**Kick-off: palm-sized walking mech robot**

A dealer in collectors' robots wants a small armoured humanoid that walks on a desk. He sets up each one for its buyer, shows it in a cabinet and repairs it on his own bench. We plan 20 a year.

**What it must do**
- Walk forward on a smooth, level tabletop at 200 mm a minute or more.
- On command from a phone over Bluetooth, turn, swing and bend each leg, and swing and bend each arm.
- Carry a 2 g prop weapon on each arm.
- Hold its pose in the cabinet while switched off.
- Walk for 12 minutes on a charge, and charge from an ordinary USB Type-C lead.
- Survive a push or a topple on the desk with its drives intact.
- Stop every motor by one switch that a finger can reach from behind.

**Limits**
- Standing, at most 65 mm to the top of the head and 90 mm to its highest point.
- At most 60 g, with props.
- Used in dry rooms only.
- Grey and black armour, and a head that glows blue.
- A dead motor must come out without scrapping a body piece.

**Cost**
The dealer will pay about €2,400. Bought parts and materials must stay under €600 a robot.

**Who builds it**
We are a model-making workshop of two people. There is no money for tooling that pays back only over hundreds of robots, and each robot may take 30 hours at the bench.

Please come back with a layout, the loads on each joint and an honest list of what still needs testing.

The designer's answer:

**Loads at the 60 g limit**

I size everything for 60 g, which weighs 0.59 N, and assume that all of it can stand on one leg. The floor may push sideways as hard as it pushes up (friction 1). Each arm is taken as 7 g, plus its 2 g prop.

**Design decisions**

1. **Ten driven axes and no ankle motors.** Each leg gets hip yaw, hip pitch and knee; each arm gets shoulder swing and elbow. Driven ankles would add four motors (4 × 1.2 = 4.8 g), and the ankle pivots stand only 7.5 mm above the floor. Instead, thigh and shin are two stacked parallelograms with links of 8.5 and 8.3 mm, so the sole stays parallel to the pelvis in pitch. Ankle roll is a free pivot of ±8°, centred by a ball plunger in the heel. The price is that the robot shuffles and cannot stand still on one foot.

2. **6 mm planetary gearmotors, not hobby servos.** A small servo is a box of roughly 8 × 16 × 17 mm with its output near one end, so it reaches some 12 mm from its axis. The leg has only 21 mm of height between hip and ankle pivots for two drives. A round motor reaches 3 mm from its axis, and such motors pack tightly: the upright yaw motors pass the crosswise shoulder motors with 0.2 mm between them. Six are 700:1 (yaw, knee, swing) and four are 136:1 (hip pitch, elbow).

3. **Torque, axis by axis.** In a parallelogram the lever is the link's length, so short links save torque.

| Axis | Needed, mN·m | Rated, mN·m |
|---|---|---|
| Hip yaw, all friction at the heel's far corner, thigh 20° and shin 24° back | 0.59 × 24.3 + 3.6 in the cup = 17.9 | 15 |
| Hip pitch, weight and friction together | 0.59 × 1.41 × 8.5 = 7.1 | 10 |
| Knee, likewise | 0.59 × 1.41 × 8.3 = 6.9 | 15 |
| Shoulder swing, 7 g at 20 mm and 2 g at 60 mm | 2.6 | 15 |
| Elbow, 2 g at 48.5 mm and 3 g at 15 mm | 1.4 | 8 |

Hip yaw misses its rated torque in this worst case. The floor pushes sideways 33 mm below a cup about 4 mm long (decision 5) and upward 24.3 mm beside its axis, which together tilt it with a lever of 41 mm. The cup's greased wall thus adds 2 × 0.1 × 3 × 0.59 × 41 / 4 = 3.6 mN·m. Before release, the gait must turn a leg only when it stands upright or further forward, or this axis needs a stronger motor.

4. **A worm at the hip.** The 136:1 motor lies forward of the knee. A 26-tooth gear drives an 18-tooth pinion on the worm shaft, and the worm turns a 15-tooth wheel on the thigh. Without that step-up the thigh would reach 300 / 15 = 20 rpm, or 120°/s unloaded. With it, the figure is 173°/s. A step of 45° in half a second averages 90°/s, so 120 would leave little for the load and for starting and stopping. With grease (friction 0.1) the worm is about 53% efficient, so 10 mN·m at the hip asks 10 / 15 / 0.53 × 26/18 = 1.8 mN·m of a motor rated at 8. At the 30 mN·m peak the worm pushes back with 30 / 3 = 10 N. A resin block round the steel knee pin takes this at 2.7 MPa under its shim.

5. **Yaw and swing shafts carry torque only.** The motors' 2 mm shafts are plastic. At hip yaw and shoulder swing the limb therefore ends in a cup, bored 6.06 mm, that runs on the gearbox's case, over about 4 mm at the hip and 6.5 mm at the shoulder, and takes the tilt. An M1.2 keeper screw stands in a slot of the cup and holds the limb on. Once the plugs are out, one screw thus frees a leg or the right arm; on the left arm the glued conduit must come off as well.

6. **Clutches for the topple.** On the six 700:1 axes a 2.7 mm brass hub turns in a slit spring ring bored 2.6 mm. I estimate that it slips at 20 to 30 mN·m, above the rated 15. At the elbow a disc spring clamps the wheel, which slips at about 20 mN·m. Hip pitch has no clutch: its wheel sits in a fork 3.2 mm wide, with cheeks under 0.8 mm. The controller's current limit caps the motor's own torque, but nothing caps a knock from outside. Before release, the wheel must therefore drive the thigh through a slip clutch of its own, set above the rated 10 mN·m and below the 30 mN·m peak. This takes a wider fork and knee block. Still to be worked out are the clutch's form and grip, and how far fork, knee block and pins must widen for it. The model still lacks this clutch and the wider parts.

7. **A friction joint for arm spread.** This pose is set by hand, which saves two motors. A coil spring compressed by 1.4 mm presses the joint with about 10 N.

8. **Printed resin, because of the cost limit.** A single €3,000 mould would add €150 to each of the first 20 robots, a quarter of the parts budget. Resin printing needs no mould and allows 0.6 mm walls. It does not place a worm or a pivot closely enough, so those spots are printed solid and drilled in bushed jigs. The cups are printed with 0.25 mm of stock and milled.

9. **Pegs that go together without filing.** Two round holes for two pegs can jam on ordinary print scatter. Each pair has one 1.3 mm hole and one 1.3 × 1.7 mm slot for its 1.2 mm pegs, which takes up ±0.30 mm along their line. This saves bench hours.

10. **The cell stands in a slab on the back.** Behind the main board's plugs the back cover has 2.95 mm left, and the cell is 3.0 mm thick before any lead passes. So it stands upright in a slab above the cover's shelf, and this slab sets the overall height. The cell holds 70 mAh × 3.7 V = 0.26 Wh. At an estimated 1.1 W, that is 14 minutes. The USB socket sits in the shelf.

11. **Absolute angle sensors.** Each driven axis has a Hall sensor that reads the direction of a magnet's field, so nothing needs homing after a clutch slips.

12. **Leads with slack.** Leg leads rise in loops behind the legs. The left arm's run in an open spring conduit, and the right arm's pass a clip on the shoulder. All end in keyed plugs on the main board.

**How the pieces are made**
- Frame, limbs and armour: printed resin, drilled where a hole carries a pin or a shaft. Visible armour is painted.
- Diffuser: clear blue resin.
- Wheels, pinions, hubs and cranks: turned brass, with hobbed teeth on the gears.
- Worms and link pins: turned stainless steel.
- Motor gears: hobbed acetal, which bears a press fit on the shaft.
- Clutch rings: turned and slit spring steel. Spread springs: coiled wire.
- Elbow links: laser-cut phosphor bronze. Soles: laser-cut rubber.
- Three FR4 boards. Their chips, radio module and lamps are not in the model yet and must be laid out on them.
- Bought: motors, pins, screws, nuts, shims, disc springs, magnets, sensors, plungers, cell, switch, connectors, sleeving and conduit.

**Order of assembly**
1. Put the yaw sensors and four motors into the frame.
2. Build the chest with its grilles, lamp board and head, and screw it on. Add the side boxes and end plates.
3. Build each leg: worm and shims, gear cover with motor, shin, foot, then thigh and hip block.
4. Slide each leg up onto its yaw motor and drive the keeper screw.
5. Build each arm, slide it on and drive its keeper screw from behind.
6. Fit the conduit and main board. Load the back cover with switch slider, cell and charge board.
7. Push in the plugs and screw on the cover. Add the deck, groin and skirts.

For service, two screws release the back cover and one releases the slab. The motors are bedded in silicone that peels off.

**Check against the brief**
- Walking, 200 mm a minute: to be tested. I estimate 9 mm per 2 s, or 270 mm a minute, without backlash. The hip wheels have at least 1.1° of it (0.06 mm at 3 mm radius). Hip yaw misses its rated torque in the worst case (decision 3).
- Phone control of legs and arms: axes provided; the radio link is to be tested.
- 2 g props: met at swing and elbow (table). The spread joint's friction is to be tested.
- Pose held when off: to be tested. The hip worm's lead angle is 7.1° and the friction angle about 6°, so the gearbox must do the holding. The back-driving torque of both gearbox types has yet to be measured and set against the table.
- 12 minutes: 14 by calculation; to be tested.
- USB Type-C charging: socket provided; charging is to be tested.
- Push or topple: missed. Hip pitch is the weak spot, and nothing protects its drive from a knock (decision 6). The clutches of the other axes are to be tested.
- One switch for all motors: provided; a finger's reach is to be tested. The slider stands 2 mm proud of the back cover, but only 4.3 mm below the shelf. If a fingertip meets the shelf first, the slider must be made longer.
- Height: met, with 57.0 mm at the head (limit 65) and 78.2 mm at the slab (limit 90).
- 60 g: estimated at 45 g, to be weighed. The small metal parts may add several grams.
- Dry rooms: met. There are no seals.
- Grey and black armour: met, with paint. Blue head: lamp board and blue diffuser provided; the glow is to be tested.
- Motor replacement: to be tested. Each motor is laid out to slide out along its axis once its cap or limb is off.
- €2,400, €600 and 30 hours: not costed. A priced parts list and a timed first build must show them. Prints without moulds, passive ankles, jigs and slotted peg holes serve them.

design.py (build123d, millimetres) builds the pieces and their assembly, and ends with product, the parts list, where each made piece names the folder of its shop programs. Its other words: bodies: what moves as one, the first standing still; joins: how the copies of a body hold; joints: a tree, each at 0 in the pose drawn; stops: copies that meet at the end of a range; loops: pins that close a linkage; couples: gears, screws, belts and cables; followers: pushed along until they touch; springs: their two ends; cables: drawn only; order: each copy with the way it comes from, and how far; show: about six seconds of the product at work; yearly: how many are made in a year; spec: the ratings, loads, sizes and flows of such a product; drives: what moves each axis; tools: tool points with their payload; balances: it walks, flies, swims or balances. Part 1 of 4:

FILE: design.py
"""Palm-sized armoured biped: ten 6 mm gearmotors in a printed resin body. Left and right are the robot's own; it faces -y."""
import functools
import math

from build123d import *


ADD, CUT = Mode.ADD, Mode.SUBTRACT
LEFT, RIGHT = 1, -1
SIDES = (LEFT, RIGHT)

# ---- Walls and fits
WALL, WEB, SLIP, RESIN_PLAY = 0.6, 0.7, 0.05, 0.25  # SLIP lies between prints that are fixed together, RESIN_PLAY between printed faces that move
LEAD_IN = 0.2
PEG, PEG_HOLE, PEG_LONG, PEG_DEEP = 1.2, 1.3, 1.0, 1.1
PEG_SLOT = 1.7  # length of the slot that takes the second peg of a pair
PIN, THICK_PIN, DOWEL, GLUE_GAP = 1.0, 1.5, 0.8, 0.05
SHORT_PIN_LONG, STUB_PIN_LONG, KNEE_PIN_LONG, ANKLE_PIN_LONG, DOWEL_LONG = 4.0, 2.5, 8.0, 6.0, 2.0
RUNNING = 0.03  # a plain pivot pin runs this much under its drilled holes; its middle is greased, and epoxy sets its ends in the cheeks
SCREW, SCREW_LONG, SCREW_HEAD, SCREW_PILOT, SCREW_CLEAR, SCREW_BOSS = 1.2, 3.5, 1.8, 0.95, 1.3, 2.8  # thread-cutting M1.2
PILOT_DEEP, HEAD_HIGH = 3.4, 0.6

# ---- 6 mm planetary gearmotors, 700:1 and 136:1
MOTOR_D, MOTOR_CAN, SLOW_LONG, FAST_LONG = 6.0, 10.0, 21.0, 19.0
SHAFT_D, SHAFT_LONG, SHAFT_FLAT = 2.0, 3.5, 0.7
BRASS_PLAY, ACETAL_PLAY = 0.03, -0.03  # of the D bores on that shaft: only acetal bears a press
FLAT_FROM, SHAFT_HOLE = 0.5, 2.05
SEAT, SLEEVE, LOOSE_SEAT = 6.1, 7.3, 6.25  # a worm's motor floats in its silicone, and the drilled hole of its shaft places it
CAP_D, CAP_TAIL, HIP_CAP, ELBOW_CAP = 7.3, 6.6, (2.0, 3.2), (2.4, 2.3)  # a cap's length on the motor and past it
LEAD_OUT, LEAD_HOLE, LEAD_SLEEVE = 5.2, 1.6, (1.5, 1.0)  # the leads leave a cap this far from its axis
LEAD_D, CELL_LEAD_D = 0.39, 0.6  # AWG 36 for the JST SUR contacts, single or as a flat four-core lead

# ---- Slip clutch and bearing of the 700:1 axes
# The shaft turns a brass hub inside a slit spring ring, which is keyed to the link and glued along its back. The ring grips with 150 N and slips at 0.02 to 0.03 N m.
DRIVE_HUB_D, DRIVE_HUB_LONG, DRIVE_HUB_FROM = 2.7, 2.8, 0.75  # from the gearbox face
DRIVE_HUB_AT, DRIVE_HUB_TO = DRIVE_HUB_FROM + DRIVE_HUB_LONG / 2, DRIVE_HUB_FROM + DRIVE_HUB_LONG
CLUTCH_RING_D, CLUTCH_GRIP, CLUTCH_SLIT, CLUTCH_POCKET, CLUTCH_KEY = 3.3, 0.1, 1.0, 3.5, 0.9
# At hip yaw and shoulder swing a milled cup runs on the gearbox's case and takes the tilt. A keeper screw stands in a slot of the cup: it holds the limb on, and ends a slip.
CUP_D, CUP_BORE, CUP_ROOM, CUP_STOCK = 7.8, 6.06, 8.3, 0.25
KEEPER_LONG, KEEPER_TIP, KEEPER_SPARE = 3.0, 3.25, 16  # the tip's distance from the axis; degrees of slot past each end of the range
KEEPER_SEAT, KEEPER_SLOT = KEEPER_TIP + KEEPER_LONG, SCREW + 2 * RESIN_PLAY

# ---- Plugs: length, depth and height of the socket
LIMB_PLUG, ARM_PLUG, CHARGE_PLUG, LAMP_PLUG, CELL_PLUG, PLUG_PROUD = (8.6, 2.2, 1.75), (7.0, 2.2, 1.75), (4.6, 2.2, 1.75), (3.8, 2.2, 1.75), (4.3, 5.4, 1.4), 0.4

# ---- Angle sensing and cell
# Each sensor reads the direction of the field, not its strength. At hip, knee and elbow a rod magnet lies parallel to the pivot and circles outside its sensor:
MAGNET_D, MAGNET_LONG, YAW_MAGNET_LONG, MAGNET_IN = 1.0, 1.5, 4.0, 0.2  # the yaw rod lies MAGNET_IN nearer the pivot than its sensor
RING_MAGNET = (5.0, 2.5, 0.5)
HALL, HALL_PLAY, HALL_SUNK = (2.0, 1.4, 0.6), 0.06, 0.05
CELL = (14.0, 3.0, 26.5)

# ---- Gearing
# Stainless worms run on brass wheels. Both meshes, their thrust collars and all pivots are packed with PTFE grease that is safe on plastics (friction 0.1).
SPUR_MODULE, GEAR_TEETH, PINION_TEETH, SPUR_WIDE, SPUR_BACKLASH = 0.3, 26, 18, 1.3, 0.04
SPUR_CENTRES = SPUR_MODULE * (GEAR_TEETH + PINION_TEETH) / 2
WORM_MODULE, WHEEL_TEETH, WHEEL_BACKLASH = 0.4, 15, 0.06
WORM_PITCH, WHEEL_R, PRESSURE_ANGLE = math.pi * WORM_MODULE, WORM_MODULE * WHEEL_TEETH / 2, 20
WORM_CHAMFER, COLLAR_LONG, GEAR_ROOM = 0.25, 0.17, 0.2
SHIM, END_FLOAT = 0.2, 0.06  # each worm has a steel shim at either end, picked from 0.05 to 0.35 in a dry fit to leave this float
HIP_SHIM, ELBOW_SHIM = (2.6, 1.25), (3.2, 2.1)
HIP_WORM_R, HIP_WORM_LONG, HIP_STARTS, JOURNAL_D, FRONT_JOURNAL, REAR_JOURNAL = 1.6, 2.6, 1, 1.2, 0.9, 1.3
HIP_WHEEL_WIDE, WHEEL_PIN_R, WHEEL_PIN_LONG = 1.6, 1.65, 3.0
ELBOW_WORM_R, ELBOW_WORM_LONG, ELBOW_STARTS, ELBOW_COLLAR_D, ELBOW_WHEEL_WIDE = 2.0, 4.0, 2, 2.9, 2.0
WORM_PIVOT_LONG, WORM_PIVOT_BORE = 2.5, 1.3  # the elbow worm's upper end runs on a pin of the shaft's diameter

YAW, YAW_RANGE = {LEFT: 29, RIGHT: 23}, (-10, 35)
THIGH_LEAN, HIP_RANGE, KNEE_RANGE, ROLL_RANGE = 4.5, (-30, 30), (-28, 32), (-8, 8)
SWING, SWING_RANGE = {LEFT: -11, RIGHT: 15}, (-30, 90)
SPREAD, SPREAD_RANGE = {LEFT: 36, RIGHT: 38}, (0, 45)
ELBOW, ELBOW_RANGE = {LEFT: 30, RIGHT: 40}, (0, 70)

# ---- Frame
YAW_X, YAW_Y = 6.7, -4.7
FLOOR_Z, SLEEVE_TOP, WEB_TOP = (30.95, 31.7), 39.5, 44.6
FRAME_FRONT, SPINE_Y, SPINE_X = YAW_Y - SLEEVE / 2, (4.5, 5.15), 9.9
GUSSET_X, GUSSET_HOLE, CRADLE_Y = (8.0, 9.0), (2.2, 43.2), -0.9
YAW_FACE, YAW_CUP_TOP, YAW_KEEPER_Z, YAW_SENSE_R, YAW_BOSS = 31.1, 35.2, 32.9, 5.5, CUP_ROOM + 2 * WALL
SWING_Y, SWING_Z, SWING_FACE = 1.5, 49.5, 22.1
SWING_KEEPER_X, SWING_KEEPER_ANGLE = 18.6, 20  # it comes from behind, this far above the level
CHEST_SCREWS = [(x, 42.6) for x in (-1.5, 1.5)]
GROIN_PEGS = [(x, 33.5) for x in (-1.2, 1.2)]

# ---- Chest and head
CHEST_X, CHEST_Y, CHEST_Z = 10.2, (-12.6, 6.5), (40.8, 53.4)
BELLY_Y, BELLY_Z = -10.3, 37.2
SIDE_RIB = [(-6.5, 40.6), (-10.6, 40.6), (-10.6, 51.5), (-9.2, 53.0), (-6.5, 53.0)]
CHEEK_X, CHEEK = (6.2, 8.3), [(-10.0, 53.4), (-10.0, 54.2), (-8.8, 55.1), (1.4, 55.3), (1.4, 53.4)]
LEAD_WAY_X, LEAD_WAY_Y, LEAD_WAY_TOP = (6.8, 7.7), -5.0, 54.4  # channel under each cheek for the yaw motor's leads
KEEL_X, KEEL_PEGS_Z = 3.0, (45.5, 50.5)
KEEL = [(-10.4, 53.4), (-10.4, 54.4), (-14.3, 54.2), (-18.6, 50.4), (-18.6, 46.2), (-15.3, 39.9), (-12.6, 39.9), (-12.6, 53.4)]
GRILLE_X, GRILLE_WIDE, GRILLE_PEGS_Z, SLAT_Z, SLAT_PITCH, SLATS = 6.2, 6.2, (43.7, 51.7), (43.4, 51.3), 1.25, 3
GRILLE = [(-12.6, 42.7), (-16.0, 42.7), (-16.0, 51.9), (-13.2, 53.0), (-12.6, 53.0)]
HEAD = [(-4.2, 2.0), (-4.2, -3.6), (-2.2, -9.6), (2.2, -9.6), (4.2, -3.6), (4.2, 2.0)]
COLLAR_TOP, VISOR_TOP, HEAD_TOP, HEAD_PEG = 55.0, 56.2, 57.0, (1.4, -0.8)
LENS_D, LENS_STEPS = 1.0, (0.15, 0.48, 0.81)
BOARD_T, LAMP_LEADS, LAMP_PITCH = 0.8, (0.0, -3.0), 1.2
DECK_X, DECK_Y, DECK_TOP, DECK_RIBS, DECK_PEG = 8.4, (2.3, 14.0), 56.8, 5, (5.3, 4.5)

# ---- Side boxes, waist and skirts
BOX_X, END_X = (10.3, 20.0), 21.0
BOX_Y, BOX_Z = 6.5, (39.8, 57.0)
BOX = [(-BOX_Y, BOX_Z[0]), (BOX_Y, BOX_Z[0]), (BOX_Y, BOX_Z[1]), (-2.5, BOX_Z[1]), (-BOX_Y, 53.3)]
BOX_SCREW, BOX_SEAT_Y, BOX_PAD_Y = (13.8, 43.6), -5.7, -5.0
WAIST_X, WAIST_Y, WAIST_DEEP, WAIST_BOTTOM, WAIST_PEG = (10.6, 20.3), 3.2, 6.4, 32.0, (15.8, 1.9)
GROIN_X, GROIN = 3.1, [(FRAME_FRONT, 37.0), (-11.3, 37.0), (-14.0, 33.6), (-14.0, 29.0), (-10.8, 26.0), (FRAME_FRONT, 26.0)]
GROIN_WALL = 1.2
SKIRT_X, SKIRT_Y, SKIRT_Z = (4.5, 21.0), -11.3, (23.8, 35.9)
SKIRT_PEGS, STUD_IN, STUD = [(-10.0, 32.2), (-10.0, 34.6)], 1.6, (2.1, 1.25, 0.45)
SKIRT_BEAM_Z, SKIRT_ROOT = (31.2, 35.4), 1.5

# ---- Back: cover and board
BACK_X, BACK_Y, BACK_Z, BACK_SCREW, BACK_EAR = 17.0, (BOX_Y, 14.8), (29.7, CHEST_Z[1]), (18.4, 42.2), 1.6
BOARD_U, BOARD_V, BOARD_Y, BOARD_Z, BOARD_SCREW = 16.2, (-11.2, 9.8), 8.3, 42.7, (7.6, -7.7)
BOARD_NOTCH = (9.0, 4.0, 1.6)  # place, width and depth of the two lead notches in the top edge
SOCKETS = {"torso": (10.85, 6.0), "arm": (10.85, 2.05), "leg": (10.85, -2.6), "power": (12.7, -7.9), "charge": (12.7, -7.25), "lamp": (3.1, -8.85)}  # across and up from the board's origin
USB, USB_MOUTH, USB_TONGUE = (8.94, 6.8, 3.26), (8.34, 6.2, 2.56), (6.69, 4.45, 0.7)  # USB Type-C receptacle: width, depth and height
CHARGE_U, CHARGE_V, CHARGE_Z, CHARGE_SCREW = 7.7, (-2.6, 5.2), 43.0, (6.4, 1.8)  # its board hangs face down under the shelf; origin in the middle of the receptacle
CHARGE_LAMP, CHARGE_LEADS = (6.4, -1.7), [(-4.6 - 1.1 * k, 4.3) for k in range(3)]
SWITCH, SWITCH_TRAVEL, SWITCH_BODY, KNOB = (1.8, -9.0), 1.5, (6.7, (-1.6, 1.0), 1.4), (1.3, 3.15, (0.3, 1.05))  # slide switch PCM12
SLIDER_X, THUMB_X, THUMB_Z, THUMB_PROUD = (-4.3, 3.2), 1.6, (31.4, 33.8), 2.0
LEG_SLOT, ARM_SLOT, ARM_SLOT_Y, RIB_HOLE, SHELF_BOTTOM = (6.8, 10.4), (44.2, 47.8), 11.8, (2.6, 43.6), 38.1
SLAB_X, SLAB_Y, SLAB_Z, SLAB_PLUG = 8.6, (17.0, 21.6), (47.0, 78.2), 2.6
SLAB_SCREW_Z, CELL_Z = SLAB_Z[0] + SLAB_PLUG / 2, SLAB_Z[0] + SLAB_PLUG + 1
CHARGE_Y = SLAB_Y[1] - USB[1] / 2

# ---- Leg, from the middle of the knee's shin pivots
KNEE_AT, LEG_CANT = (4.4, 4.0, 15.5), 15
KNEE_X, KNEE_Y, KNEE_Z = (3.0, 3.8), (-7.3, 7.4), (-2.6, 3.2)
SHIN_LONG, SHIN_Y, SHIN_HUB, SHIN_X, SHIN_LOW_X, SHIN_CHEEK = 8.3, 3.5, 1.4, (1.25, 2.85), 2.25, 2.15
SHIN_JOURNAL_D, SHIN_WEB_Z = 4.7, (-3.6, -5.2)  # the driven cheek
THIGH_LONG, THIGH_Y, THIGH_Z, THIGH_HUB, THIGH_X = 8.5, (-6.3, -0.3), HIP_WORM_R + WHEEL_R, 1.15, 1.6
CLEVIS_X, SENSE_R, HIP_MAGNET_R, KNEE_MAGNET_R = (1.75, 2.5), 2.1, 3.4, 3.7
CASE_Y, COVER_Y, BLEND_Y, BOSS_Y, HUB_Y = (-9.6, -7.9), -10.3, -11.1, -11.2, -14.6
HUB_R, NOSE_R, BOSS_D, HUB_ANGLE, LEAD_ANGLE = 5.0, 4.2, 6.2, -13, 205
HUB = (SPUR_CENTRES * math.cos(math.radians(HUB_ANGLE)), SPUR_CENTRES * math.sin(math.radians(HUB_ANGLE)))
HIP_LEADS = (HUB[0] + LEAD_OUT * math.cos(math.radians(LEAD_ANGLE)), HUB[1] + LEAD_OUT * math.sin(math.radians(LEAD_ANGLE)))
COVER_DOWELS, DOWEL_IN_COVER, EAR_R = [(3.1, 2.65), (-1.0, -4.1)], 0.75, 1.0
HIP_FACE, SPUR_Y = -11.6, CASE_Y[0] + SHIM + END_FLOAT / 2 + SPUR_WIDE / 2
BEARER_X, BEARER_R, CROSS_WALL_Y = 1.6, 1.35, (1.25, 1.85)  # the block behind the worm hands its thrust to the steel knee pin
BEARER_Y = THIGH_Y[1] + HIP_WORM_LONG / 2 + COLLAR_LONG + SHIM + END_FLOAT / 2
KNEE_FACE, KNEE_SLEEVE_END, KNEE_CAP_X, KNEE_CAP_TAIL = 4.8, 8.2, (24.2, 29.6), (-0.2, 4.7)
ANKLE_X, ANKLE_Y, ANKLE_Z, ANKLE_KEEL_Y, ROLL_DROP = (2.4, 3.2), (-6.6, 5.4), (-2.5, 2.8), 4.4, 3.2
ROLL_Z = KNEE_AT[2] - (SHIN_LONG + ROLL_DROP) * math.cos(math.radians(LEG_CANT))
ROLL_X = KNEE_AT[0] + (SHIN_LONG + ROLL_DROP) * math.sin(math.radians(LEG_CANT))
FRONT_LUG, REAR_LUG, LUG_R = (-6.0, -ANKLE_KEEL_Y), (ANKLE_KEEL_Y + RESIN_PLAY, 6.0), 1.2
# A ball plunger in the heel sits in a drilled cone of the ankle block when the sole is flat. It holds 5 N mm, and brings the foot back from either stop
PLUNGER_D, PLUNGER_LONG, PLUNGER_COLLAR, PLUNGER_BALL, PLUNGER_STROKE = 3.0, 4.0, (3.6, 0.6), 2.4, 0.65
DETENT_R, DETENT_ANGLE, DETENT_D, DETENT_Y, DETENT_GAP = 4.0, 27, 1.8, (3.9, 5.1), 0.2
PLUNGER_AT = (DETENT_R * math.cos(math.radians(DETENT_ANGLE)), ROLL_Z + DETENT_R * math.sin(math.radians(DETENT_ANGLE)))
DETENT_AT = (DETENT_R * math.cos(math.radians(DETENT_ANGLE - LEG_CANT)), DETENT_R * math.sin(math.radians(DETENT_ANGLE - LEG_CANT)) - ROLL_DROP)
PLUNGER_Y = DETENT_Y[1] + DETENT_GAP
PLUNGER_BOSS_Y = (PLUNGER_Y + PLUNGER_COLLAR[1], PLUNGER_Y + PLUNGER_LONG)
SOLE_T, TREAD_Z, STEP_Z = 0.5, 1.5, 2.3
FOOT = [(0.3, -13.6, 1), (6.8, -13.4, 0.8), (7.6, -6.0, 0.5), (12.0, -5.6, 1.5), (12.0, 0.4, 1.5), (7.8, 1.4, 0.5), (7.2, 11.0, 1.5), (-2.2, 11.0, 1.5),
        (-1.6, 2.0, 0.5), (-3.8, 1.0, 1.5), (-3.8, -5.8, 2), (-0.6, -6.2, 0.5)]
INSTEP_X, INSTEP = (1.9, 5.8), [(-12.6, 1.5), (-12.6, 2.4), (-10.4, 4.0), (-7.0, 4.0), (-6.4, 4.6), (2.0, 4.6), (9.4, 3.0), (9.4, 1.5)]
HIP_TOP = (30.0, 30.7)

# ---- Arm, from the spread pivot
SPREAD_X = 30.0
LINK_X, LINK_Y, LINK_Z = (15.3, 22.9, 26.4), 3.4, (-3.1, 3.5)
SWING_SENSE_R = 5.4
TONGUE_Y, TONGUE_R, PIVOT_BACK = (-0.8, 1.2), 2.4, 5.6
SPREAD_SHOULDER, SPREAD_THREAD, SPREAD_HEAD = (2.0, 6.0), (1.6, 0.35, 2.5), (3.2, 1.0)
SPREAD_NUT, SPREAD_NUT_Y = (3.2, 1.3), TONGUE_Y[1] + 1.0  # ISO 4032 M1.6, glued into a pocket; the screw's shoulder seats on it
SPRING_WIRE, SPRING_D, SPRING_COILS, SPRING_FREE = 0.45, 3.1, 3, 4.4
SPRING_FITTED = SPREAD_SHOULDER[1] - (SPREAD_NUT_Y - TONGUE_Y[0])
ARM_MOTOR, ARM_SLEEVE_Z, CAP_TURN = (6.6, 2.5), (-5.5, -0.6), 20
ELBOW_Y, ELBOW_Z, ELBOW_R = ARM_MOTOR[1] - ELBOW_WORM_R - WHEEL_R, -10.0, 2.4
WHEEL_Z, CRANK_R, CRANK_MID, WHEEL_SENSE_R, CRANK_MAGNET_ANGLE = 3.0, 2.8, 35, 1.8, 105
AXLE_X, AXLE_WALL, WORM_POCKET = (2.0, 10.5), 0.7, 2.6
WORM_ROOM = ELBOW_WORM_LONG / 2 + COLLAR_LONG + SHIM + END_FLOAT / 2
WORM_ROOF = WHEEL_Z + WORM_ROOM + 2 * WALL
CRANK_X, CRANK_D, CRANK_HUB_D, CRANK_THREAD = (2.85, 3.65, 9.65), 7.4, 3.1, (2.5, 0.45, 2.2)  # both faces of the disc, and the threaded end
CLUTCH_SPRING, CLUTCH_NUT = (4.8, 2.6, 0.2, 0.3), (5.0, 1.25)  # outside, bore, thickness and fitted height; ISO 4035 M2.5
BAR_T, BAR_WIDE, BAR_EYE_R, BAR_HOLE, BAR_PLAY = 0.5, 1.1, 1.1, 1.4, 0.06  # the elbow link
LINK_PIN_HEAD, LINK_PIN_STEM = (2.0, 0.35), 1.5
SHELL_X, SHELL_Y, SHELL_Z, SHELL_R, SHELL_ROOF_X, SHELL_SCREW = (-5.6, 11.2), 7.1, (-5.7, 8.0), 6.4, 4.0, (1.9, -4.2)
SHELL_BACK, SHELL_PAD_X = (6.2, 5.7), 4.5  # inner faces of the back wall and of its thick part
CLIP, CLIP_Z, CLIP_BORE = (8.7, 8.9), (-0.4, 2.0), 2.0  # open clip on the right shell's back for the bare leads
TRIM_X, TRIM_WIDE, TRIM_HIGH, TRIM_PEGS_Y = 7.6, 7.0, 1.7, (-4.5, 5.0)
HOSE_D, HOSE_WIRE, HOSE_PITCH = 3.5, 0.2, 0.35  # an open coil of fine wire: it bends with 0.1 N mm
HOSE_SEATED, HOSE_STOP = 2.4, 0.6  # each end is glued into an eye, against a rim
ARM_EYE, ARM_EYE_TILT = (8.4, 8.9, -4.4), 35  # on the left shell's back, leaning backward
BOX_EYE, BOX_EYE_TURN, BOX_EYE_RISE = (19.5, 14.4, 46.8), 40, 25  # behind the left side box
HOSE_LOOP = [(33.0, 18.0, 58.0), (28.9, 20.6, 55.7), (24.7, 20.3, 51.8)]
MOUNT_X, MOUNT_PEGS, POD_X, POD_Y, POD_Z = 15.8, [(-5.0, 5.5), (5.0, 5.5)], 21.5, 6.5, (-10.3, 10.0)
POD_SPIGOT_Y, POD_SPIGOT_Z = 4.7, (-6.6, 7.2)

# ---- Forearm, from the middle of the elbow
FOREARM_OFF, FOREARM_X, FOREARM_Y, WRIST_Z, CORE_TOP = -1.9, (3.7, 4.7), (-4.0, 3.0), (-7.7, -9.6, -11.4), -2.9
STEM, ELBOW_BOSS = 2.6, 5.0
HAND_Y, HAND_END, PALM_X, HAND_PEGS_Z, GRIP_Z = 2.2, -18.8, 1.9, (-13.0, -17.9), -15.2
FIST = [(PALM_X, WRIST_Z[2]), (-0.6, WRIST_Z[2]), (-0.9, -12.6), (-3.3, -16.6), (-2.0, -17.2), (-1.3, -19.2), (PALM_X, HAND_END)]
BRACKET_Y, BRACKET_PEGS_Z, RAIL_X, RAIL_PEGS_Z = (-1.6, 0.4), (-4.0, -7.0), (13.2, 15.6), (-2.0, -8.0)
WEAPON_Y, WEAPON_SEAM = (-3.0, 1.6), 22.1
WEAPON = [(15.9, 16.6), (17.9, 16.6), (18.0, 19.0), (19.1, 19.8), (22.8, 19.6), (24.9, 17.6), (25.0, 16.6), (26.5, 15.2), (26.1, -27.4), (24.4, -28.8), (22.4, -28.8),
          (22.2, -29.8), (15.6, -29.4), (15.6, 0.0)]
DRUM_Y, DRUM_Z, DRUM_RIBS = -1.4, (-29.3, -20.6), (-52, -18, 42)
DRUM = [(4.4, -4.8), (6.7, -2.2), (6.7, -0.8), (6.2, -0.5), (6.2, 0.7), (6.6, 1.0), (6.0, 3.4), (4.8, 5.0)]  # one of the two, from the middle between them
BARREL_Y, BARREL_END, MUZZLE_END, BARREL_NOTCHES_Z = -3.0, -45.6, -48.5, (-36.8, -39.7, -42.5)

# ---- Holes that place a pin, worm or motor (axis, place, mouth and end, drill)
# The print is solid there, and all holes of a piece are drilled in one bushed jig. A function's blank is the piece as it is printed.
DRILL_POINT = 0.3
HIP_Y = (THIGH_Y[1] - THIGH_Y[0]) / 2
CRANK_PIN = (-CRANK_R * math.cos(math.radians(CRANK_MID)), -CRANK_R * math.sin(math.radians(CRANK_MID)))
LINK_BOSS, ELBOW_LUG_X = CRANK_X[1] - FOREARM_OFF, tuple(FOREARM_OFF + way * (FOREARM_X[0] - RESIN_PLAY) for way in (-1, 1))
DRILLED = {
    "hip_block": [("x", (y, 0), (-CLEVIS_X[1], CLEVIS_X[1]), PIN) for y in (-HIP_Y, HIP_Y)],
    "thigh": [("x", (0, z), (-THIGH_X, THIGH_X), PIN) for z in (0, WHEEL_PIN_R, THIGH_LONG)],
    "thigh_stay": [("x", (0, z), (-THIGH_X, THIGH_X), PIN) for z in (0, THIGH_LONG)],
    "knee_block": [*(("x", (y, THIGH_Z), (-CLEVIS_X[1], CLEVIS_X[1]), PIN) for y in THIGH_Y),
                   ("x", (-SHIN_Y, 0), (-KNEE_X[1], -KNEE_X[0]), THICK_PIN), ("x", (SHIN_Y, 0), (-KNEE_X[1], KNEE_X[1]), THICK_PIN),
                   ("y", (0, 0), (BEARER_Y, SHIN_Y - THICK_PIN / 2 + 0.1), JOURNAL_D),
                   *(("y", place, (CASE_Y[0], CASE_Y[0] + DOWEL_LONG - DOWEL_IN_COVER + GLUE_GAP), DOWEL) for place in COVER_DOWELS)],
    "gear_cover": [("y", (0, 0), (CASE_Y[0], COVER_Y - 0.05), JOURNAL_D), ("y", HUB, (CASE_Y[0], HIP_FACE), SHAFT_HOLE),
                   *(("y", place, (CASE_Y[0], CASE_Y[0] - DOWEL_IN_COVER - GLUE_GAP), DOWEL) for place in COVER_DOWELS)],
    "shin": [("x", (0, 0), (-SHIN_X[1], -SHIN_X[0]), THICK_PIN), ("x", (0, -SHIN_LONG), (-SHIN_LOW_X, SHIN_LOW_X), THICK_PIN)],
    "shin_stay": [("x", (0, 0), (-SHIN_X[1], SHIN_X[1]), THICK_PIN), ("x", (0, -SHIN_LONG), (-SHIN_LOW_X, SHIN_LOW_X), THICK_PIN)],
    "ankle_block": [*(("x", (y, 0), (-ANKLE_X[1], ANKLE_X[1]), THICK_PIN) for y in (-SHIN_Y, SHIN_Y)),
                    *(("y", (0, -ROLL_DROP), (way * ANKLE_KEEL_Y, way * 1.4), PIN) for way in (-1, 1)), ("y", DETENT_AT, (DETENT_Y[1], DETENT_Y[1] - 0.01), DETENT_D)],
    "foot": [("y", (0, ROLL_Z), FRONT_LUG, PIN), ("y", (0, ROLL_Z), REAR_LUG[::-1], PIN), ("y", PLUNGER_AT, PLUNGER_BOSS_Y[::-1], PLUNGER_D + GLUE_GAP)],
    "shoulder_link": [("y", (SPREAD_X, 0), TONGUE_Y, SPREAD_SHOULDER[0] + 0.05)],
    "upper_arm": [("x", (ELBOW_Y, WHEEL_Z), AXLE_X[::-1], PIN), ("x", (ELBOW_Y, ELBOW_Z), ELBOW_LUG_X, PIN),
                  ("z", ARM_MOTOR, (WORM_ROOF, 0), SHAFT_HOLE), ("y", (0, 0), (TONGUE_Y[1], SPREAD_NUT_Y), SPREAD_SHOULDER[0] + 0.05)],
    "forearm": [("x", place, (way * face, way * FOREARM_X[0]), PIN) for way in (-1, 1) for place, face in (((0, 0), ELBOW_BOSS), (CRANK_PIN, LINK_BOSS))],
}


# ================================================================ Sketches and features
PLANES = {"x": Plane.YZ, "y": Plane.XZ, "z": Plane.XY}
WAYS = {"x": Vector(1, 0, 0), "y": Vector(0, 1, 0), "z": Vector(0, 0, 1)}


def span(half):
    return (-half, half)


def polar(r, angle, centre=(0, 0)):
    return (centre[0] + r * math.cos(math.radians(angle)), centre[1] + r * math.sin(math.radians(angle)))


def outline(points, inset=0.0):
    """A polygon; a third number at a corner rounds it."""
    with BuildSketch() as sketch:
        Polygon(*[p[:2] for p in points], align=None)
        for u, v, r in (p for p in points if len(p) > 2):
            fillet(sketch.vertices().sort_by_distance((u, v, 0))[0], r)
        if inset:
            offset(amount=-inset, kind=Kind.INTERSECTION)
    return sketch.sketch


def lobe(a, ra, b, rb):
    """Two circles and the tangents between them."""
    along = math.degrees(math.atan2(b[1] - a[1], b[0] - a[0]))
    off = math.degrees(math.acos((ra - rb) / math.dist(a, b)))
    with BuildSketch() as sketch:
        with BuildLine():
            ThreePointArc(polar(ra, along + off, a), polar(ra, along + 180, a), polar(ra, along - off, a))
            Line(polar(ra, along - off, a), polar(rb, along - off, b))
            ThreePointArc(polar(rb, along - off, b), polar(rb, along, b), polar(rb, along + off, b))
            Line(polar(rb, along + off, b), polar(ra, along + off, a))
        make_face()
    return sketch.sketch


def flatted(play=0.0):
    """The gearmotor's 2 mm D shaft, its flat facing +y."""
    with BuildSketch() as sketch:
        Circle((SHAFT_D + play) / 2)
        with Locations((0, SHAFT_FLAT + play / 2)):
            Rectangle(SHAFT_D, SHAFT_D, align=(Align.CENTER, Align.MIN), mode=CUT)
    return sketch.sketch


def hexagon(across):
    with BuildSketch() as sketch:
        RegularPolygon(across / 2, 6, major_radius=False)
    return sketch.sketch


def clutch_pocket(toward=90):
    """The room of a clutch ring, with the key that stands in its slit at that angle."""
    with BuildSketch() as sketch:
        Circle(CLUTCH_POCKET / 2)
        with Locations(polar(DRIVE_HUB_D / 2 + 0.1, toward)):
            Rectangle(1, CLUTCH_KEY, rotation=toward, align=(Align.MIN, Align.CENTER), mode=CUT)
    return sketch.sketch


def keeper_slot(angles):
    """The sector that a keeper screw sweeps in its cup."""
    first, last = min(angles) - KEEPER_SPARE, max(angles) + KEEPER_SPARE
    with BuildSketch() as sketch:
        with BuildLine():
            arc = CenterArc((0, 0), CUP_D, first, last - first)
            Polyline(arc @ 1, (0, 0), arc @ 0)
        make_face()
    return sketch.sketch


def stadium(wide, high):
    with BuildSketch() as sketch:
        SlotOverall(wide, high)
    return sketch.sketch


def toothed(module, teeth, backlash, middle=0):
    """Involute teeth, one of them at the angle middle."""
    pitch, pressure = module * teeth / 2, math.radians(PRESSURE_ANGLE)
    base, tip, root = pitch * math.cos(pressure), pitch + module, pitch - 1.25 * module
    involute = lambda r: math.tan(math.acos(base / r)) - math.acos(base / r)
    half = lambda r: math.degrees((math.pi * module / 2 - backlash) / (2 * pitch) + involute(pitch) - involute(max(r, base)))
    with BuildSketch() as sketch:
        with BuildLine():
            for k in range(teeth):
                a, gap = middle + 360 * k / teeth, 180 / teeth
                flank = lambda way: [polar(r, a + way * half(r)) for r in (base, pitch, tip)]
                for way in (-1, 1):
                    Line(polar(root, a + way * half(root)), flank(way)[0])
                    ThreePointArc(*flank(way))
                ThreePointArc(flank(-1)[2], polar(tip, a), flank(1)[2])
                ThreePointArc(polar(root, a + half(root)), polar(root, a + gap), polar(root, a + 2 * gap - half(root)))
        make_face()
    return sketch.sketch


def laid(axis, level, sketch, frame=Location()):
    return frame * Pos(WAYS[axis] * level) * PLANES[axis].location * sketch


def plate(axis, ends, sketch, mode=ADD, frame=Location()):
    """Extrudes a sketch, drawn in (y, z), (x, z) or (x, y), between two levels on that axis."""
    way = (Rot(*frame.orientation) * Pos(WAYS[axis])).position
    extrude(laid(axis, min(ends), sketch, frame), abs(ends[1] - ends[0]), dir=way, mode=mode)


def block(xs, ys, zs, mode=ADD, frame=Location()):
    with Locations(frame * Pos(sum(xs) / 2, sum(ys) / 2, sum(zs) / 2)):
        Box(abs(xs[1] - xs[0]), abs(ys[1] - ys[0]), abs(zs[1] - zs[0]), mode=mode)


def point(axis, at, level):
    return PLANES[axis].from_local_coords((*at, 0)) + WAYS[axis] * level


def rod(axis, at, ends, d, mode=ADD, end_d=None, frame=Location()):
    """A round boss or hole from ends[0] to ends[1], a cone if end_d is given."""
    long, seat = abs(ends[1] - ends[0]), (Align.CENTER, Align.CENTER, Align.MIN)
    with Locations(frame * Plane(point(axis, at, ends[0]), z_dir=WAYS[axis] * (ends[1] - ends[0])).location):
        if end_d is None:
            Cylinder(d / 2, long, align=seat, mode=mode)
        else:
            Cone(d / 2, end_d / 2, long, align=seat, mode=mode)


def bore(axis, at, ends, d, lead=LEAD_IN, frame=Location()):
    """A hole with a lead-in at ends[0]."""
    rod(axis, at, ends, d, CUT, frame=frame)
    rod(axis, at, (ends[0], ends[0] + math.copysign(lead, ends[1] - ends[0])), d + 2 * lead, CUT, d, frame)


def drill(piece, blank):
    if blank:
        return
    for axis, at, ends, d in DRILLED[piece]:
        if abs(ends[1] - ends[0]) > LEAD_IN:
            bore(axis, at, ends, d, lead=0.1)
        else:
            rod(axis, at, ends, d, CUT)
        rod(axis, at, (ends[1], ends[1] + math.copysign(DRILL_POINT * d, ends[1] - ends[0])), d, CUT, 0)


def cup_bore(axis, ends, blank, frame=Location()):
    """From the mouth to the floor; the blank leaves stock on wall and floor."""
    stock = CUP_STOCK if blank else 0
    bore(axis, (0, 0), (ends[0], ends[1] - math.copysign(stock, ends[1] - ends[0])), CUP_BORE - 2 * stock, lead=0.15 + stock, frame=frame)


def hose_eye(frame):
    """Origin on the rim that the hose stops on; the hose leaves along z."""
    rod("z", (0, 0), (-HOSE_STOP, HOSE_SEATED), HOSE_D + GLUE_GAP + 2 * WALL, frame=frame)
    bore("z", (0, 0), (HOSE_SEATED, 0), HOSE_D + GLUE_GAP, frame=frame)
    bore("z", (0, 0), (-HOSE_STOP, 0), HOSE_D - 4 * HOSE_WIRE, frame=frame)


def peg(axis, at, face, way):
    rod(axis, at, (face, face + way * (PEG_LONG - LEAD_IN)), PEG)
    rod(axis, at, (face + way * (PEG_LONG - LEAD_IN), face + way * PEG_LONG), PEG, end_d=PEG - 2 * LEAD_IN)


def peg_holes(axis, hole, slot, face, way, deep=PEG_DEEP):
    """For a pair of pegs: the round hole places the piece, and the slot, which points at it, keeps the piece from turning."""
    ends = (face, face + way * deep)
    toward = math.degrees(math.atan2(hole[1] - slot[1], hole[0] - slot[0]))
    rod(axis, hole, ends, PEG_HOLE, CUT)
    plate(axis, ends, Pos(*slot) * Rot(0, 0, toward) * stadium(PEG_SLOT, PEG_HOLE), CUT)


def pilot(axis, at, face, way):
    bore(axis, at, (face, face + way * PILOT_DEEP), SCREW_PILOT, lead=0.1)


def hall_window(axis, at, ends, frame=Location()):
    plate(axis, ends, outline([(at[0] + i * (HALL[0] + HALL_PLAY) / 2, at[1] + j * (HALL[1] + HALL_PLAY) / 2) for i, j in ((-1, -1), (1, -1), (1, 1), (-1, 1))]), CUT, frame)


def hall_pad(axis, at, ends):
    """A raised seat that holds a sensor further from its magnet."""
    plate(axis, ends, outline([(at[0] + i * (HALL[0] / 2 + WALL), at[1] + j * (HALL[1] / 2 + WALL)) for i, j in ((-1, -1), (1, -1), (1, 1), (-1, 1))]))


def magnet_seat(axis, at, ends, frame=Location()):
    rod(axis, at, ends, MAGNET_D + GLUE_GAP, CUT, frame=frame)


def worm(radius, long, starts):
    """A right-hand worm about z with chamfered ends; one groove passes through (0, -radius, 0)."""
    tip, end = radius + WORM_MODULE, long / 2
    revolve(Plane.XZ * outline([(0, -end), (tip - WORM_CHAMFER, -end), (tip, WORM_CHAMFER - end), (tip, end - WORM_CHAMFER), (tip - WORM_CHAMFER, end), (0, end)]), Axis.Z)
    lead, root, top = WORM_PITCH * starts, radius - 1.25 * WORM_MODULE, radius + 1.25 * WORM_MODULE
    half = lambda r: WORM_PITCH / 4 + (r - radius) * math.tan(math.radians(PRESSURE_ANGLE))
    section = Plane.XZ * outline([(root, -half(root)), (top, -half(top)), (top, half(top)), (root, half(root))]).face()
    turn = Solid.sweep(section, Wire([Edge.make_helix(lead, lead, radius)]), is_frenet=True)
    reach = math.ceil(long / 2 / lead + 0.3)
    for start in range(starts):
        for k in range(-reach, reach):
            add(Pos(0, 0, k * lead) * Rot(0, 0, 360 * start / starts - 90) * turn, mode=CUT)


def helix_angle(worm_radius, starts):
    return math.degrees(math.atan(starts * WORM_MODULE / (2 * worm_radius)))


def worm_wheel(worm_radius, starts, wide):
    """A wheel about z with one tooth toward +x, slanted to suit the worm."""
    twist = math.degrees(wide / 2 * math.tan(math.radians(helix_angle(worm_radius, starts))) / WHEEL_R)
    loft([laid("z", way * wide / 2, toothed(WORM_MODULE, WHEEL_TEETH, WHEEL_BACKLASH, way * twist)) for way in (-1, 1)], ruled=True)


def mirrored(piece):
    with BuildPart() as twin:
        add(piece)
        mirror(about=Plane.YZ, mode=Mode.REPLACE)
    return twin.part


def at(side, x=0.0, y=0.0, z=0.0, rx=0.0, ry=0.0, rz=0.0):
    """A place given for the left side, or its mirror image."""
    return Location((side * x, y, z), (rx, side * ry, side * rz))


# ================================================================ Torso
YAW_SENSE = polar(YAW_SENSE_R, 90 + sum(YAW_RANGE) / 2, (YAW_X, YAW_Y))
SWING_KEEPER = at(LEFT, SWING_KEEPER_X, SWING_Y, SWING_Z, rx=SWING_KEEPER_ANGLE)  # the screw lies along its y
BOX_EYE_AT = Pos(*BOX_EYE) * Rot(0, 0, BOX_EYE_TURN) * Rot(0, 90 - BOX_EYE_RISE, 0)

def make_frame():
    sleeve_end, yaw_back = LINK_X[0] - RESIN_PLAY, YAW_FACE + SLOW_LONG
    with BuildPart() as frame:
        plate("z", FLOOR_Z, lobe((-YAW_X, YAW_Y), SLEEVE / 2, (YAW_X, YAW_Y), SLEEVE / 2))
        block(span(GUSSET_X[1]), (YAW_Y, SPINE_Y[1]), FLOOR_Z)
        block(span(5.2), (FRAME_FRONT, FRAME_FRONT + WEB), (FLOOR_Z[0], WEB_TOP))
        block(span(YAW_X), (FRAME_FRONT, FRAME_FRONT + WEB), (FLOOR_Z[0], SLEEVE_TOP))  # the skirts' beams lie on it
        plate("y", SPINE_Y, outline([(-GUSSET_X[1], FLOOR_Z[0]), (GUSSET_X[1], FLOOR_Z[0]), (SPINE_X, 34), (SPINE_X, SWING_Z), (-SPINE_X, SWING_Z), (-SPINE_X, 34)]))
        plate("y", SPINE_Y, outline([(-5.2, 33, 1), (5.2, 33, 1), (5.2, 45.4, 1), (-5.2, 45.4, 1)]), CUT)
        # shoulder motor sleeves, joined by an open cradle
        rod("x", (SWING_Y, SWING_Z), span(sleeve_end), SLEEVE)
        block(span(BOX_X[0]), (-3, CRADLE_Y), (45, 54), CUT)
        block(span(BOX_X[0]), (-3, 6), (SWING_Z + 0.5, 54), CUT)
        for side in SIDES:
            axis = (side * YAW_X, YAW_Y)
            rod("z", axis, (FLOOR_Z[0], SLEEVE_TOP), SLEEVE)
            rod("z", axis, (FLOOR_Z[0], YAW_CUP_TOP + WALL), YAW_BOSS)
            keeper = (side * (YAW_X + KEEPER_SEAT), side * YAW_X)
            rod("x", (YAW_Y, YAW_KEEPER_Z), keeper, SCREW_BOSS)
            # lip that the yaw motor's back stops on
            block((side * 8.3, side * (BOX_X[0] + 1.2)), (-4.4, 0), (yaw_back, yaw_back + WALL))
            plate("x", (side * BOX_X[0], side * (BOX_X[0] + 1.2)), outline([(-4.4, yaw_back), (-1.9, SWING_Z), (0, SWING_Z), (0, yaw_back)]))
            hall_pad("z", (side * YAW_SENSE[0], YAW_SENSE[1]), (FLOOR_Z[1], FLOOR_Z[1] + HALL[2]))
            # gusset from the floor up to the cradle, and a brace out to the shoulder's sleeve
            gusset, under = (side * GUSSET_X[0], side * GUSSET_X[1]), SWING_Z - 2
            plate("x", gusset, outline([(-2, FLOOR_Z[1]), (SPINE_Y[0], FLOOR_Z[1]), (SPINE_Y[0], under), (CRADLE_Y, under), (CRADLE_Y, SLEEVE_TOP + 2), (-2, SLEEVE_TOP)]))
            plate("y", (CRADLE_Y, CRADLE_Y + 1.2), outline([(gusset[0], SLEEVE_TOP + 1.5), (side * BOX_SCREW[0], SLEEVE_TOP + 3.5), (side * BOX_SCREW[0], under), (gusset[0], under)]))
            rod("x", GUSSET_HOLE, gusset, 2.6, CUT)  # the shoulder's sensor passes, on its lead
            # rib that guides the side box and takes its screw
            inner = (BOX_Y - WALL - SLIP, BOX_Z[0] + WALL + SLIP)
            plate("x", (side * (BOX_SCREW[0] - 0.35), side * (BOX_SCREW[0] + 0.35)), outline([(BOX_PAD_Y, inner[1]), inner, (inner[0], SWING_Z), (-1.5, SWING_Z - 1), (BOX_PAD_Y, 45)]))
            rod("y", (side * BOX_SCREW[0], BOX_SCREW[1]), (BOX_PAD_Y, BOX_PAD_Y + PILOT_DEEP + WALL), SCREW_BOSS)
            pilot("y", (side * BOX_SCREW[0], BOX_SCREW[1]), BOX_PAD_Y, 1)
            rod("x", RIB_HOLE, (side * (BOX_SCREW[0] - 1), side * (BOX_SCREW[0] + 1)), 3.0, CUT)  # for the shoulder sensor's lead
            # board posts and top pads
            post = (side * BOARD_SCREW[0], BOARD_Z + BOARD_SCREW[1])
            rod("y", post, (SPINE_Y[0], BOARD_Y), SCREW_BOSS)
            rod("y", post, (BOARD_Y, SPINE_Y[0]), SCREW_PILOT, CUT)
            block((side * 6.0, side * 7.2), (SPINE_Y[0], BOARD_Y), (SWING_Z - 1.2, SWING_Z))
            bore("x", (SWING_Y, SWING_Z), (side * sleeve_end, side * (SWING_FACE - SLOW_LONG)), SEAT)
            bore("z", axis, (FLOOR_Z[0], YAW_CUP_TOP), CUP_ROOM, lead=0.1)  # its roof rests on the cup's rim
            bore("z", axis, (YAW_CUP_TOP, SLEEVE_TOP), SEAT, lead=0.1)
            rod("z", axis, (SLEEVE_TOP, WEB_TOP), SEAT + 0.4, CUT)
            bore("x", (YAW_Y, YAW_KEEPER_Z), keeper, SCREW_PILOT, lead=0.1)
            hall_window("z", (side * YAW_SENSE[0], YAW_SENSE[1]), (FLOOR_Z[0], FLOOR_Z[1] + HALL[2]))
        rod("x", (SWING_Y, SWING_Z), span(2), 4.4, CUT)  # the motors stop on the rim, and their leads pass
        plate("z", FLOOR_Z, outline([(-1.9, -6.6, 1), (1.9, -6.6, 1), (1.9, 3.2, 1), (-1.9, 3.2, 1)]), CUT)
        for place in CHEST_SCREWS:
            rod("y", place, (FRAME_FRONT, FRAME_FRONT + WEB), SCREW_CLEAR, CUT)
        peg_holes("y", *GROIN_PEGS, FRAME_FRONT, 1)
    return frame.part


def make_chest():
    front, top = CHEST_Y[0], CHEST_Z[1]
    with BuildPart() as chest:
        plate("x", span(CHEST_X), outline([(front, CHEST_Z[0]), (-7.2, CHEST_Z[0]), (-7.2, top - WALL), (CHEST_Y[1], top - WALL), (CHEST_Y[1], top), (front + 0.4, top), (front, top - 0.4)]))
        plate("z", (BELLY_Z, CHEST_Z[0]), outline([(-10, FRAME_FRONT - 0.1), (-10, BELLY_Y, 1.6), (10, BELLY_Y, 1.6), (10, FRAME_FRONT - 0.1)]))
        block(span(CHEST_X - WALL), (front + WALL, -7), (CHEST_Z[0] + WALL, top - WALL), CUT)
        block(span(CHEST_X - WALL), (FRAME_FRONT - 0.1, -7), (CHEST_Z[0], CHEST_Z[0] + WALL), CUT)
        for side in SIDES:
            xs = lambda a, b: (side * a, side * b)
            plate("x", xs(CHEST_X, 12.4), outline(SIDE_RIB))
            block(xs(CHEST_X + WALL, 12.4 - WALL), (-10, -6), (41.2, 51.2), CUT)
            plate("x", xs(*CHEEK_X), outline(CHEEK))
            block(xs(KEEL_X + 0.05, 5.1), (front + 0.4, -10.4), (top, top + 0.9))  # step beside the keel
            plate("x", xs(KEEL_X + 0.05, 5.2), outline([(BELLY_Y, 37.4), (-13.2, 37.4), (-13.4, 41.6), (front, 41.6), (front, CHEST_Z[0]), (BELLY_Y, CHEST_Z[0])]))
            block(xs(*LEAD_WAY_X), (LEAD_WAY_Y, CHEST_Y[1]), (top - WALL, LEAD_WAY_TOP), CUT)  # open to the rear, so the chest slides on over the leads
            rod("z", (side * 8.6, -11.4), (top, top - 0.2), 1.1, CUT)  # rivet mark
            peg_holes("y", *((side * GRILLE_X, z) for z in GRILLE_PEGS_Z), front, 1)
        peg_holes("z", *((side * DECK_PEG[0], DECK_PEG[1]) for side in SIDES), top, -1)
        # collar that holds the head
        plate("z", (top, COLLAR_TOP), outline(HEAD))
        plate("z", (top, COLLAR_TOP), outline(HEAD, WALL), CUT)
        plate("z", (top - WALL, top), lobe((-LAMP_PITCH / 2, LAMP_LEADS[1]), 1.1, (LAMP_PITCH / 2, LAMP_LEADS[1]), 1.1), CUT)
        for place in CHEST_SCREWS:
            rod("y", place, (front + WALL, FRAME_FRONT), SCREW_BOSS)
            pilot("y", place, FRAME_FRONT, -1)
        peg_holes("y", *((0, z) for z in KEEL_PEGS_Z), front, 1)
    return chest.part


def make_keel():
    with BuildPart() as keel:
        plate("x", span(KEEL_X), outline(KEEL))
        plate("x", span(KEEL_X - WALL), outline([(CHEST_Y[0], 53.2), (-14.2, 53.2), (-18, 50), (-18, 46.4), (-14.9, 40.5), (CHEST_Y[0], 40.5)]), CUT)
        for z in KEEL_PEGS_Z:
            block(span(KEEL_X - WALL), (CHEST_Y[0] - WALL, CHEST_Y[0]), (z - 0.8, z + 0.8))
            peg("y", (0, z), CHEST_Y[0], 1)
    return keel.part


def make_grille():
    front, half = GRILLE[1][0], GRILLE_WIDE / 2
    with BuildPart() as grille:
        plate("x", span(half), outline(GRILLE))
        block(span(half - 0.7), (front, front + 1.2), SLAT_Z, CUT)
        block(span(half - WALL), (front + 1.8, CHEST_Y[0]), (44.6, 50.8), CUT)
        for k in range(SLATS):
            x = (k - (SLATS - 1) / 2) * SLAT_PITCH
            plate("z", SLAT_Z, outline([(x - 0.35, front + 1.2), (x - 0.35, front + 0.2, 0.3), (x + 0.35, front + 0.2, 0.3), (x + 0.35, front + 1.2)]))
        for z in GRILLE_PEGS_Z:
            peg("y", (0, z), CHEST_Y[0], 1)
    return grille.part


def lenses():
    """Where the seven lights stand on the head's outline, each facing outward along its z."""
    (xa, ya), (xb, yb) = HEAD[3], HEAD[4]
    z = VISOR_TOP - LENS_D / 2 - 0.05
    slant = [Plane((side * (xa + t * (xb - xa)), ya + t * (yb - ya), z), x_dir=(0, 0, 1), z_dir=(side * (yb - ya), xa - xb, 0)) for side in SIDES for t in LENS_STEPS]
    return [plane.location for plane in (Plane((0, ya, z), x_dir=(0, 0, 1), z_dir=(0, -1, 0)), *slant)]


def make_visor():
    with BuildPart() as visor:
        plate("z", (CHEST_Z[1] + BOARD_T, VISOR_TOP), outline(HEAD, WALL + SLIP))
        plate("z", (CHEST_Z[1] + BOARD_T, VISOR_TOP), outline(HEAD, 2 * WALL + SLIP), CUT)
        for lens in lenses():
            rod("z", (0, 0), (-1.7, 0), LENS_D + 0.06, CUT, frame=lens)
            block((0, 1), span(LENS_D / 2 + 0.03), (-1.7, 0), CUT, lens)
    return visor.part


def make_diffuser():
    with BuildPart() as diffuser:
        plate("z", (COLLAR_TOP + 0.1, VISOR_TOP), outline(HEAD, 2 * WALL + 0.1))
        for lens in lenses():
            rod("z", (0, 0), (-1.6, -0.1), LENS_D, frame=lens)
            rod("z", (0, 0), (-0.1, 0.15), LENS_D, end_d=0.5, frame=lens)
        peg_holes("z", *((side * HEAD_PEG[0], HEAD_PEG[1]) for side in SIDES), VISOR_TOP, -1, VISOR_TOP - COLLAR_TOP)
    return diffuser.part


def make_head_cap():
    with BuildPart() as cap:
        plate("z", (VISOR_TOP, HEAD_TOP), outline(HEAD))
        chamfer(cap.faces().sort_by(Axis.Z)[-1].edges(), 0.4)
        for side in SIDES:
            peg("z", (side * HEAD_PEG[0], HEAD_PEG[1]), VISOR_TOP, -1)
    return cap.part


def lamp_board_outline():
    return outline(HEAD, WALL + SLIP)


def make_lamp_board():
    with BuildPart() as board:
        plate("z", (0, BOARD_T), lamp_board_outline())
    return board.part


def make_deck():
    base, pitch = CHEST_Z[1], (2 * DECK_X - 1.1) / (DECK_RIBS - 1)
    with BuildPart() as deck:
        plate("x", span(DECK_X - 0.2), outline([(DECK_Y[0] + 0.6, base), (DECK_Y[0] + 0.6, DECK_TOP - 0.5), (DECK_Y[0], DECK_TOP - 0.2), (DECK_Y[0], DECK_TOP + 0.4),
                                                (DECK_Y[0] + 1, DECK_TOP + 0.4), (DECK_Y[1], DECK_TOP), (DECK_Y[1], base)]))
        block(span(DECK_X - 0.2 - WALL), (DECK_Y[0] + 0.6 + WALL, DECK_Y[1] - WALL), (base, DECK_TOP - WALL), CUT)
        for k in range(DECK_RIBS):
            x = (k - (DECK_RIBS - 1) / 2) * pitch
            plate("x", (x - 0.55, x + 0.55), outline([(DECK_Y[0], DECK_TOP), (DECK_Y[0], DECK_TOP + 0.5), (DECK_Y[0] + 1.2, DECK_TOP + 1.1), (DECK_Y[1], DECK_TOP + 0.7), (DECK_Y[1], DECK_TOP - 0.2)]))
        for side in SIDES:
            block((side * (DECK_X - 1.1), side * DECK_X), (DECK_Y[0] - 0.4, DECK_Y[0] + 1.2), (55.4, DECK_TOP + 0.3))  # corner post
            block((side * (DECK_PEG[0] - 0.8), side * (DECK_X - 0.3)), (DECK_Y[0] + 1, DECK_PEG[1] + 0.8), (base, DECK_TOP - 0.1))
            rod("z", (side * DECK_PEG[0], DECK_PEG[1]), (base, base - WALL), PEG)
    return deck.part


@functools.cache
def side_box():
    with BuildPart() as box:
        plate("x", BOX_X, outline(BOX))
        chamfer(box.faces().sort_by(Axis.X)[-1].edges(), 0.12)  # seam at the end plate
        plate("x", (BOX_X[0] + WALL, BOX_X[1]), outline(BOX, WALL), CUT)
        block((BOX_X[0], BOX_X[0] + WALL), span(BOX_Y - WALL), (BOX_Z[0] + WALL, SWING_Z + SLEEVE / 2 + 0.1), CUT)
        rod("y", BOX_SCREW, (WALL - BOX_Y, BOX_PAD_Y), SCREW_BOSS + 0.4)
        rod("y", BOX_SCREW, (-BOX_Y, BOX_SEAT_Y), SCREW_HEAD + 0.1, CUT)
        rod("y", BOX_SCREW, (BOX_SEAT_Y, BOX_PAD_Y), SCREW_CLEAR, CUT)
        block((BACK_SCREW[0] - 1.4, BACK_SCREW[0] + 1.1), (BOX_Y - PILOT_DEEP - WALL, BOX_Y - WALL), (BOX_Z[0] + WALL, BACK_SCREW[1] + 1.4))
        pilot("y", BACK_SCREW, BOX_Y, -1)
        rod("y", (0, 0), (CUP_ROOM / 2, KEEPER_SEAT), SCREW_BOSS - 0.3, frame=SWING_KEEPER)  # boss of the arm's keeper screw
        bore("y", (0, 0), (KEEPER_SEAT, 0), SCREW_PILOT, lead=0.1, frame=SWING_KEEPER)
        peg_holes("z", *((WAIST_PEG[0], WAIST_Y + way * WAIST_PEG[1]) for way in (1, -1)), BOX_Z[0], 1, WALL)
    return box.part


def make_side_box_left():
    x, y, z = BOX_EYE
    with BuildPart() as box:
        add(side_box())
        plate("z", (z - 2.2, z + 1.8), outline([(BACK_X + 0.3, BOX_Y), (BOX_X[1] - 0.2, BOX_Y), (x + 2.4, y - 1), (x + 1.4, y), (x + 0.2, y - 1.6)]))  # strut of the hose's eye
        block((BACK_X, BACK_SCREW[0] + 1.1), (BOX_Y - WALL - 1, BOX_Y - WALL), (BACK_SCREW[1] + 1.4, z))  # pad behind it
        hose_eye(BOX_EYE_AT)
    return box.part


def make_side_box_right():
    return mirrored(side_box())


SWING_SENSE = (SWING_Y, SWING_Z - SWING_SENSE_R)


@functools.cache
def make_end_plate_left():
    with BuildPart() as end:
        plate("x", (BOX_X[1], END_X), outline(BOX))
        chamfer(end.edges().group_by(Axis.X)[0] + end.edges().group_by(Axis.X)[-1], 0.12)
        inner = BOX_Y - WALL - SLIP
        block((BOX_X[1] - 1, BOX_X[1]), (-2, inner), (BOX_Z[1] - WALL - 0.65, BOX_Z[1] - WALL - SLIP))  # lips that locate it in the box
        block((BOX_X[1] - 1, BOX_X[1]), (-inner, 2), (BOX_Z[0] + WALL + SLIP, BOX_Z[0] + WALL + 0.65))
        bore("x", (SWING_Y, SWING_Z), (END_X, BOX_X[1]), CUP_ROOM, lead=0.1)  # the shoulder link's cup passes freely
        hall_window("x", SWING_SENSE, (BOX_X[1], END_X))
    return end.part


def make_end_plate_right():
    with BuildPart() as end:
        add(make_end_plate_left())
        plate("x", (WAIST_X[1] + SLIP, END_X + 0.7), outline([(0, WAIST_BOTTOM, 0.4), (BOX_Y, WAIST_BOTTOM, 0.4), (BOX_Y, BOX_Z[0] - 0.2), (0, BOX_Z[0] - 0.2)]))  # side armour over the waist
        block((WAIST_X[1] + SLIP, END_X + 0.3), (0, BOX_Y), (BOX_Z[0] - 0.4, BOX_Z[0] + 0.8))  # its hanger
        mirror(about=Plane.YZ, mode=Mode.REPLACE)
    return end.part


def make_waist_block():
    half = WAIST_DEEP / 2
    with BuildPart() as waist:
        block(WAIST_X, span(half), (WAIST_BOTTOM, BOX_Z[0]))
        chamfer(waist.edges().filter_by(Axis.Z).group_by(Axis.X)[-1], 0.4)
        block((WAIST_X[0] + WALL, WAIST_X[1] - WALL), span(half - WALL), (WAIST_BOTTOM, BOX_Z[0] - WALL), CUT)
        for way in (-1, 1):
            rod("z", (WAIST_PEG[0], way * WAIST_PEG[1]), (BOX_Z[0], BOX_Z[0] + WALL), PEG)
            block((15.7, 15.95), (way * half, way * (half - 0.15)), (WAIST_BOTTOM, BOX_Z[0]), CUT)  # panel line
            block((13.3, 14.7), (way * half, way * (half - WALL)), (33.6, 34.1), CUT)  # vent
            for z in (34.0, 34.7):
                rod("y", (19.5, z), (way * half, way * (half - 0.2)), 0.4, CUT)  # rivet marks
    return waist.part


def make_groin():
    with BuildPart() as groin:
        plate("x", span(GROIN_X), outline(GROIN))
        plate("x", span(GROIN_X - GROIN_WALL), outline([(FRAME_FRONT, 32.2), (-13.3, 32.2), (-13.3, 29.3), (-10.5, 26.7), (FRAME_FRONT, 26.7)]), CUT)
        for place in GROIN_PEGS:
            peg("y", place, FRAME_FRONT, 1)
        for side in SIDES:
            peg_holes("x", *reversed(SKIRT_PEGS), side * GROIN_X, -side, GROIN_WALL)
    return groin.part
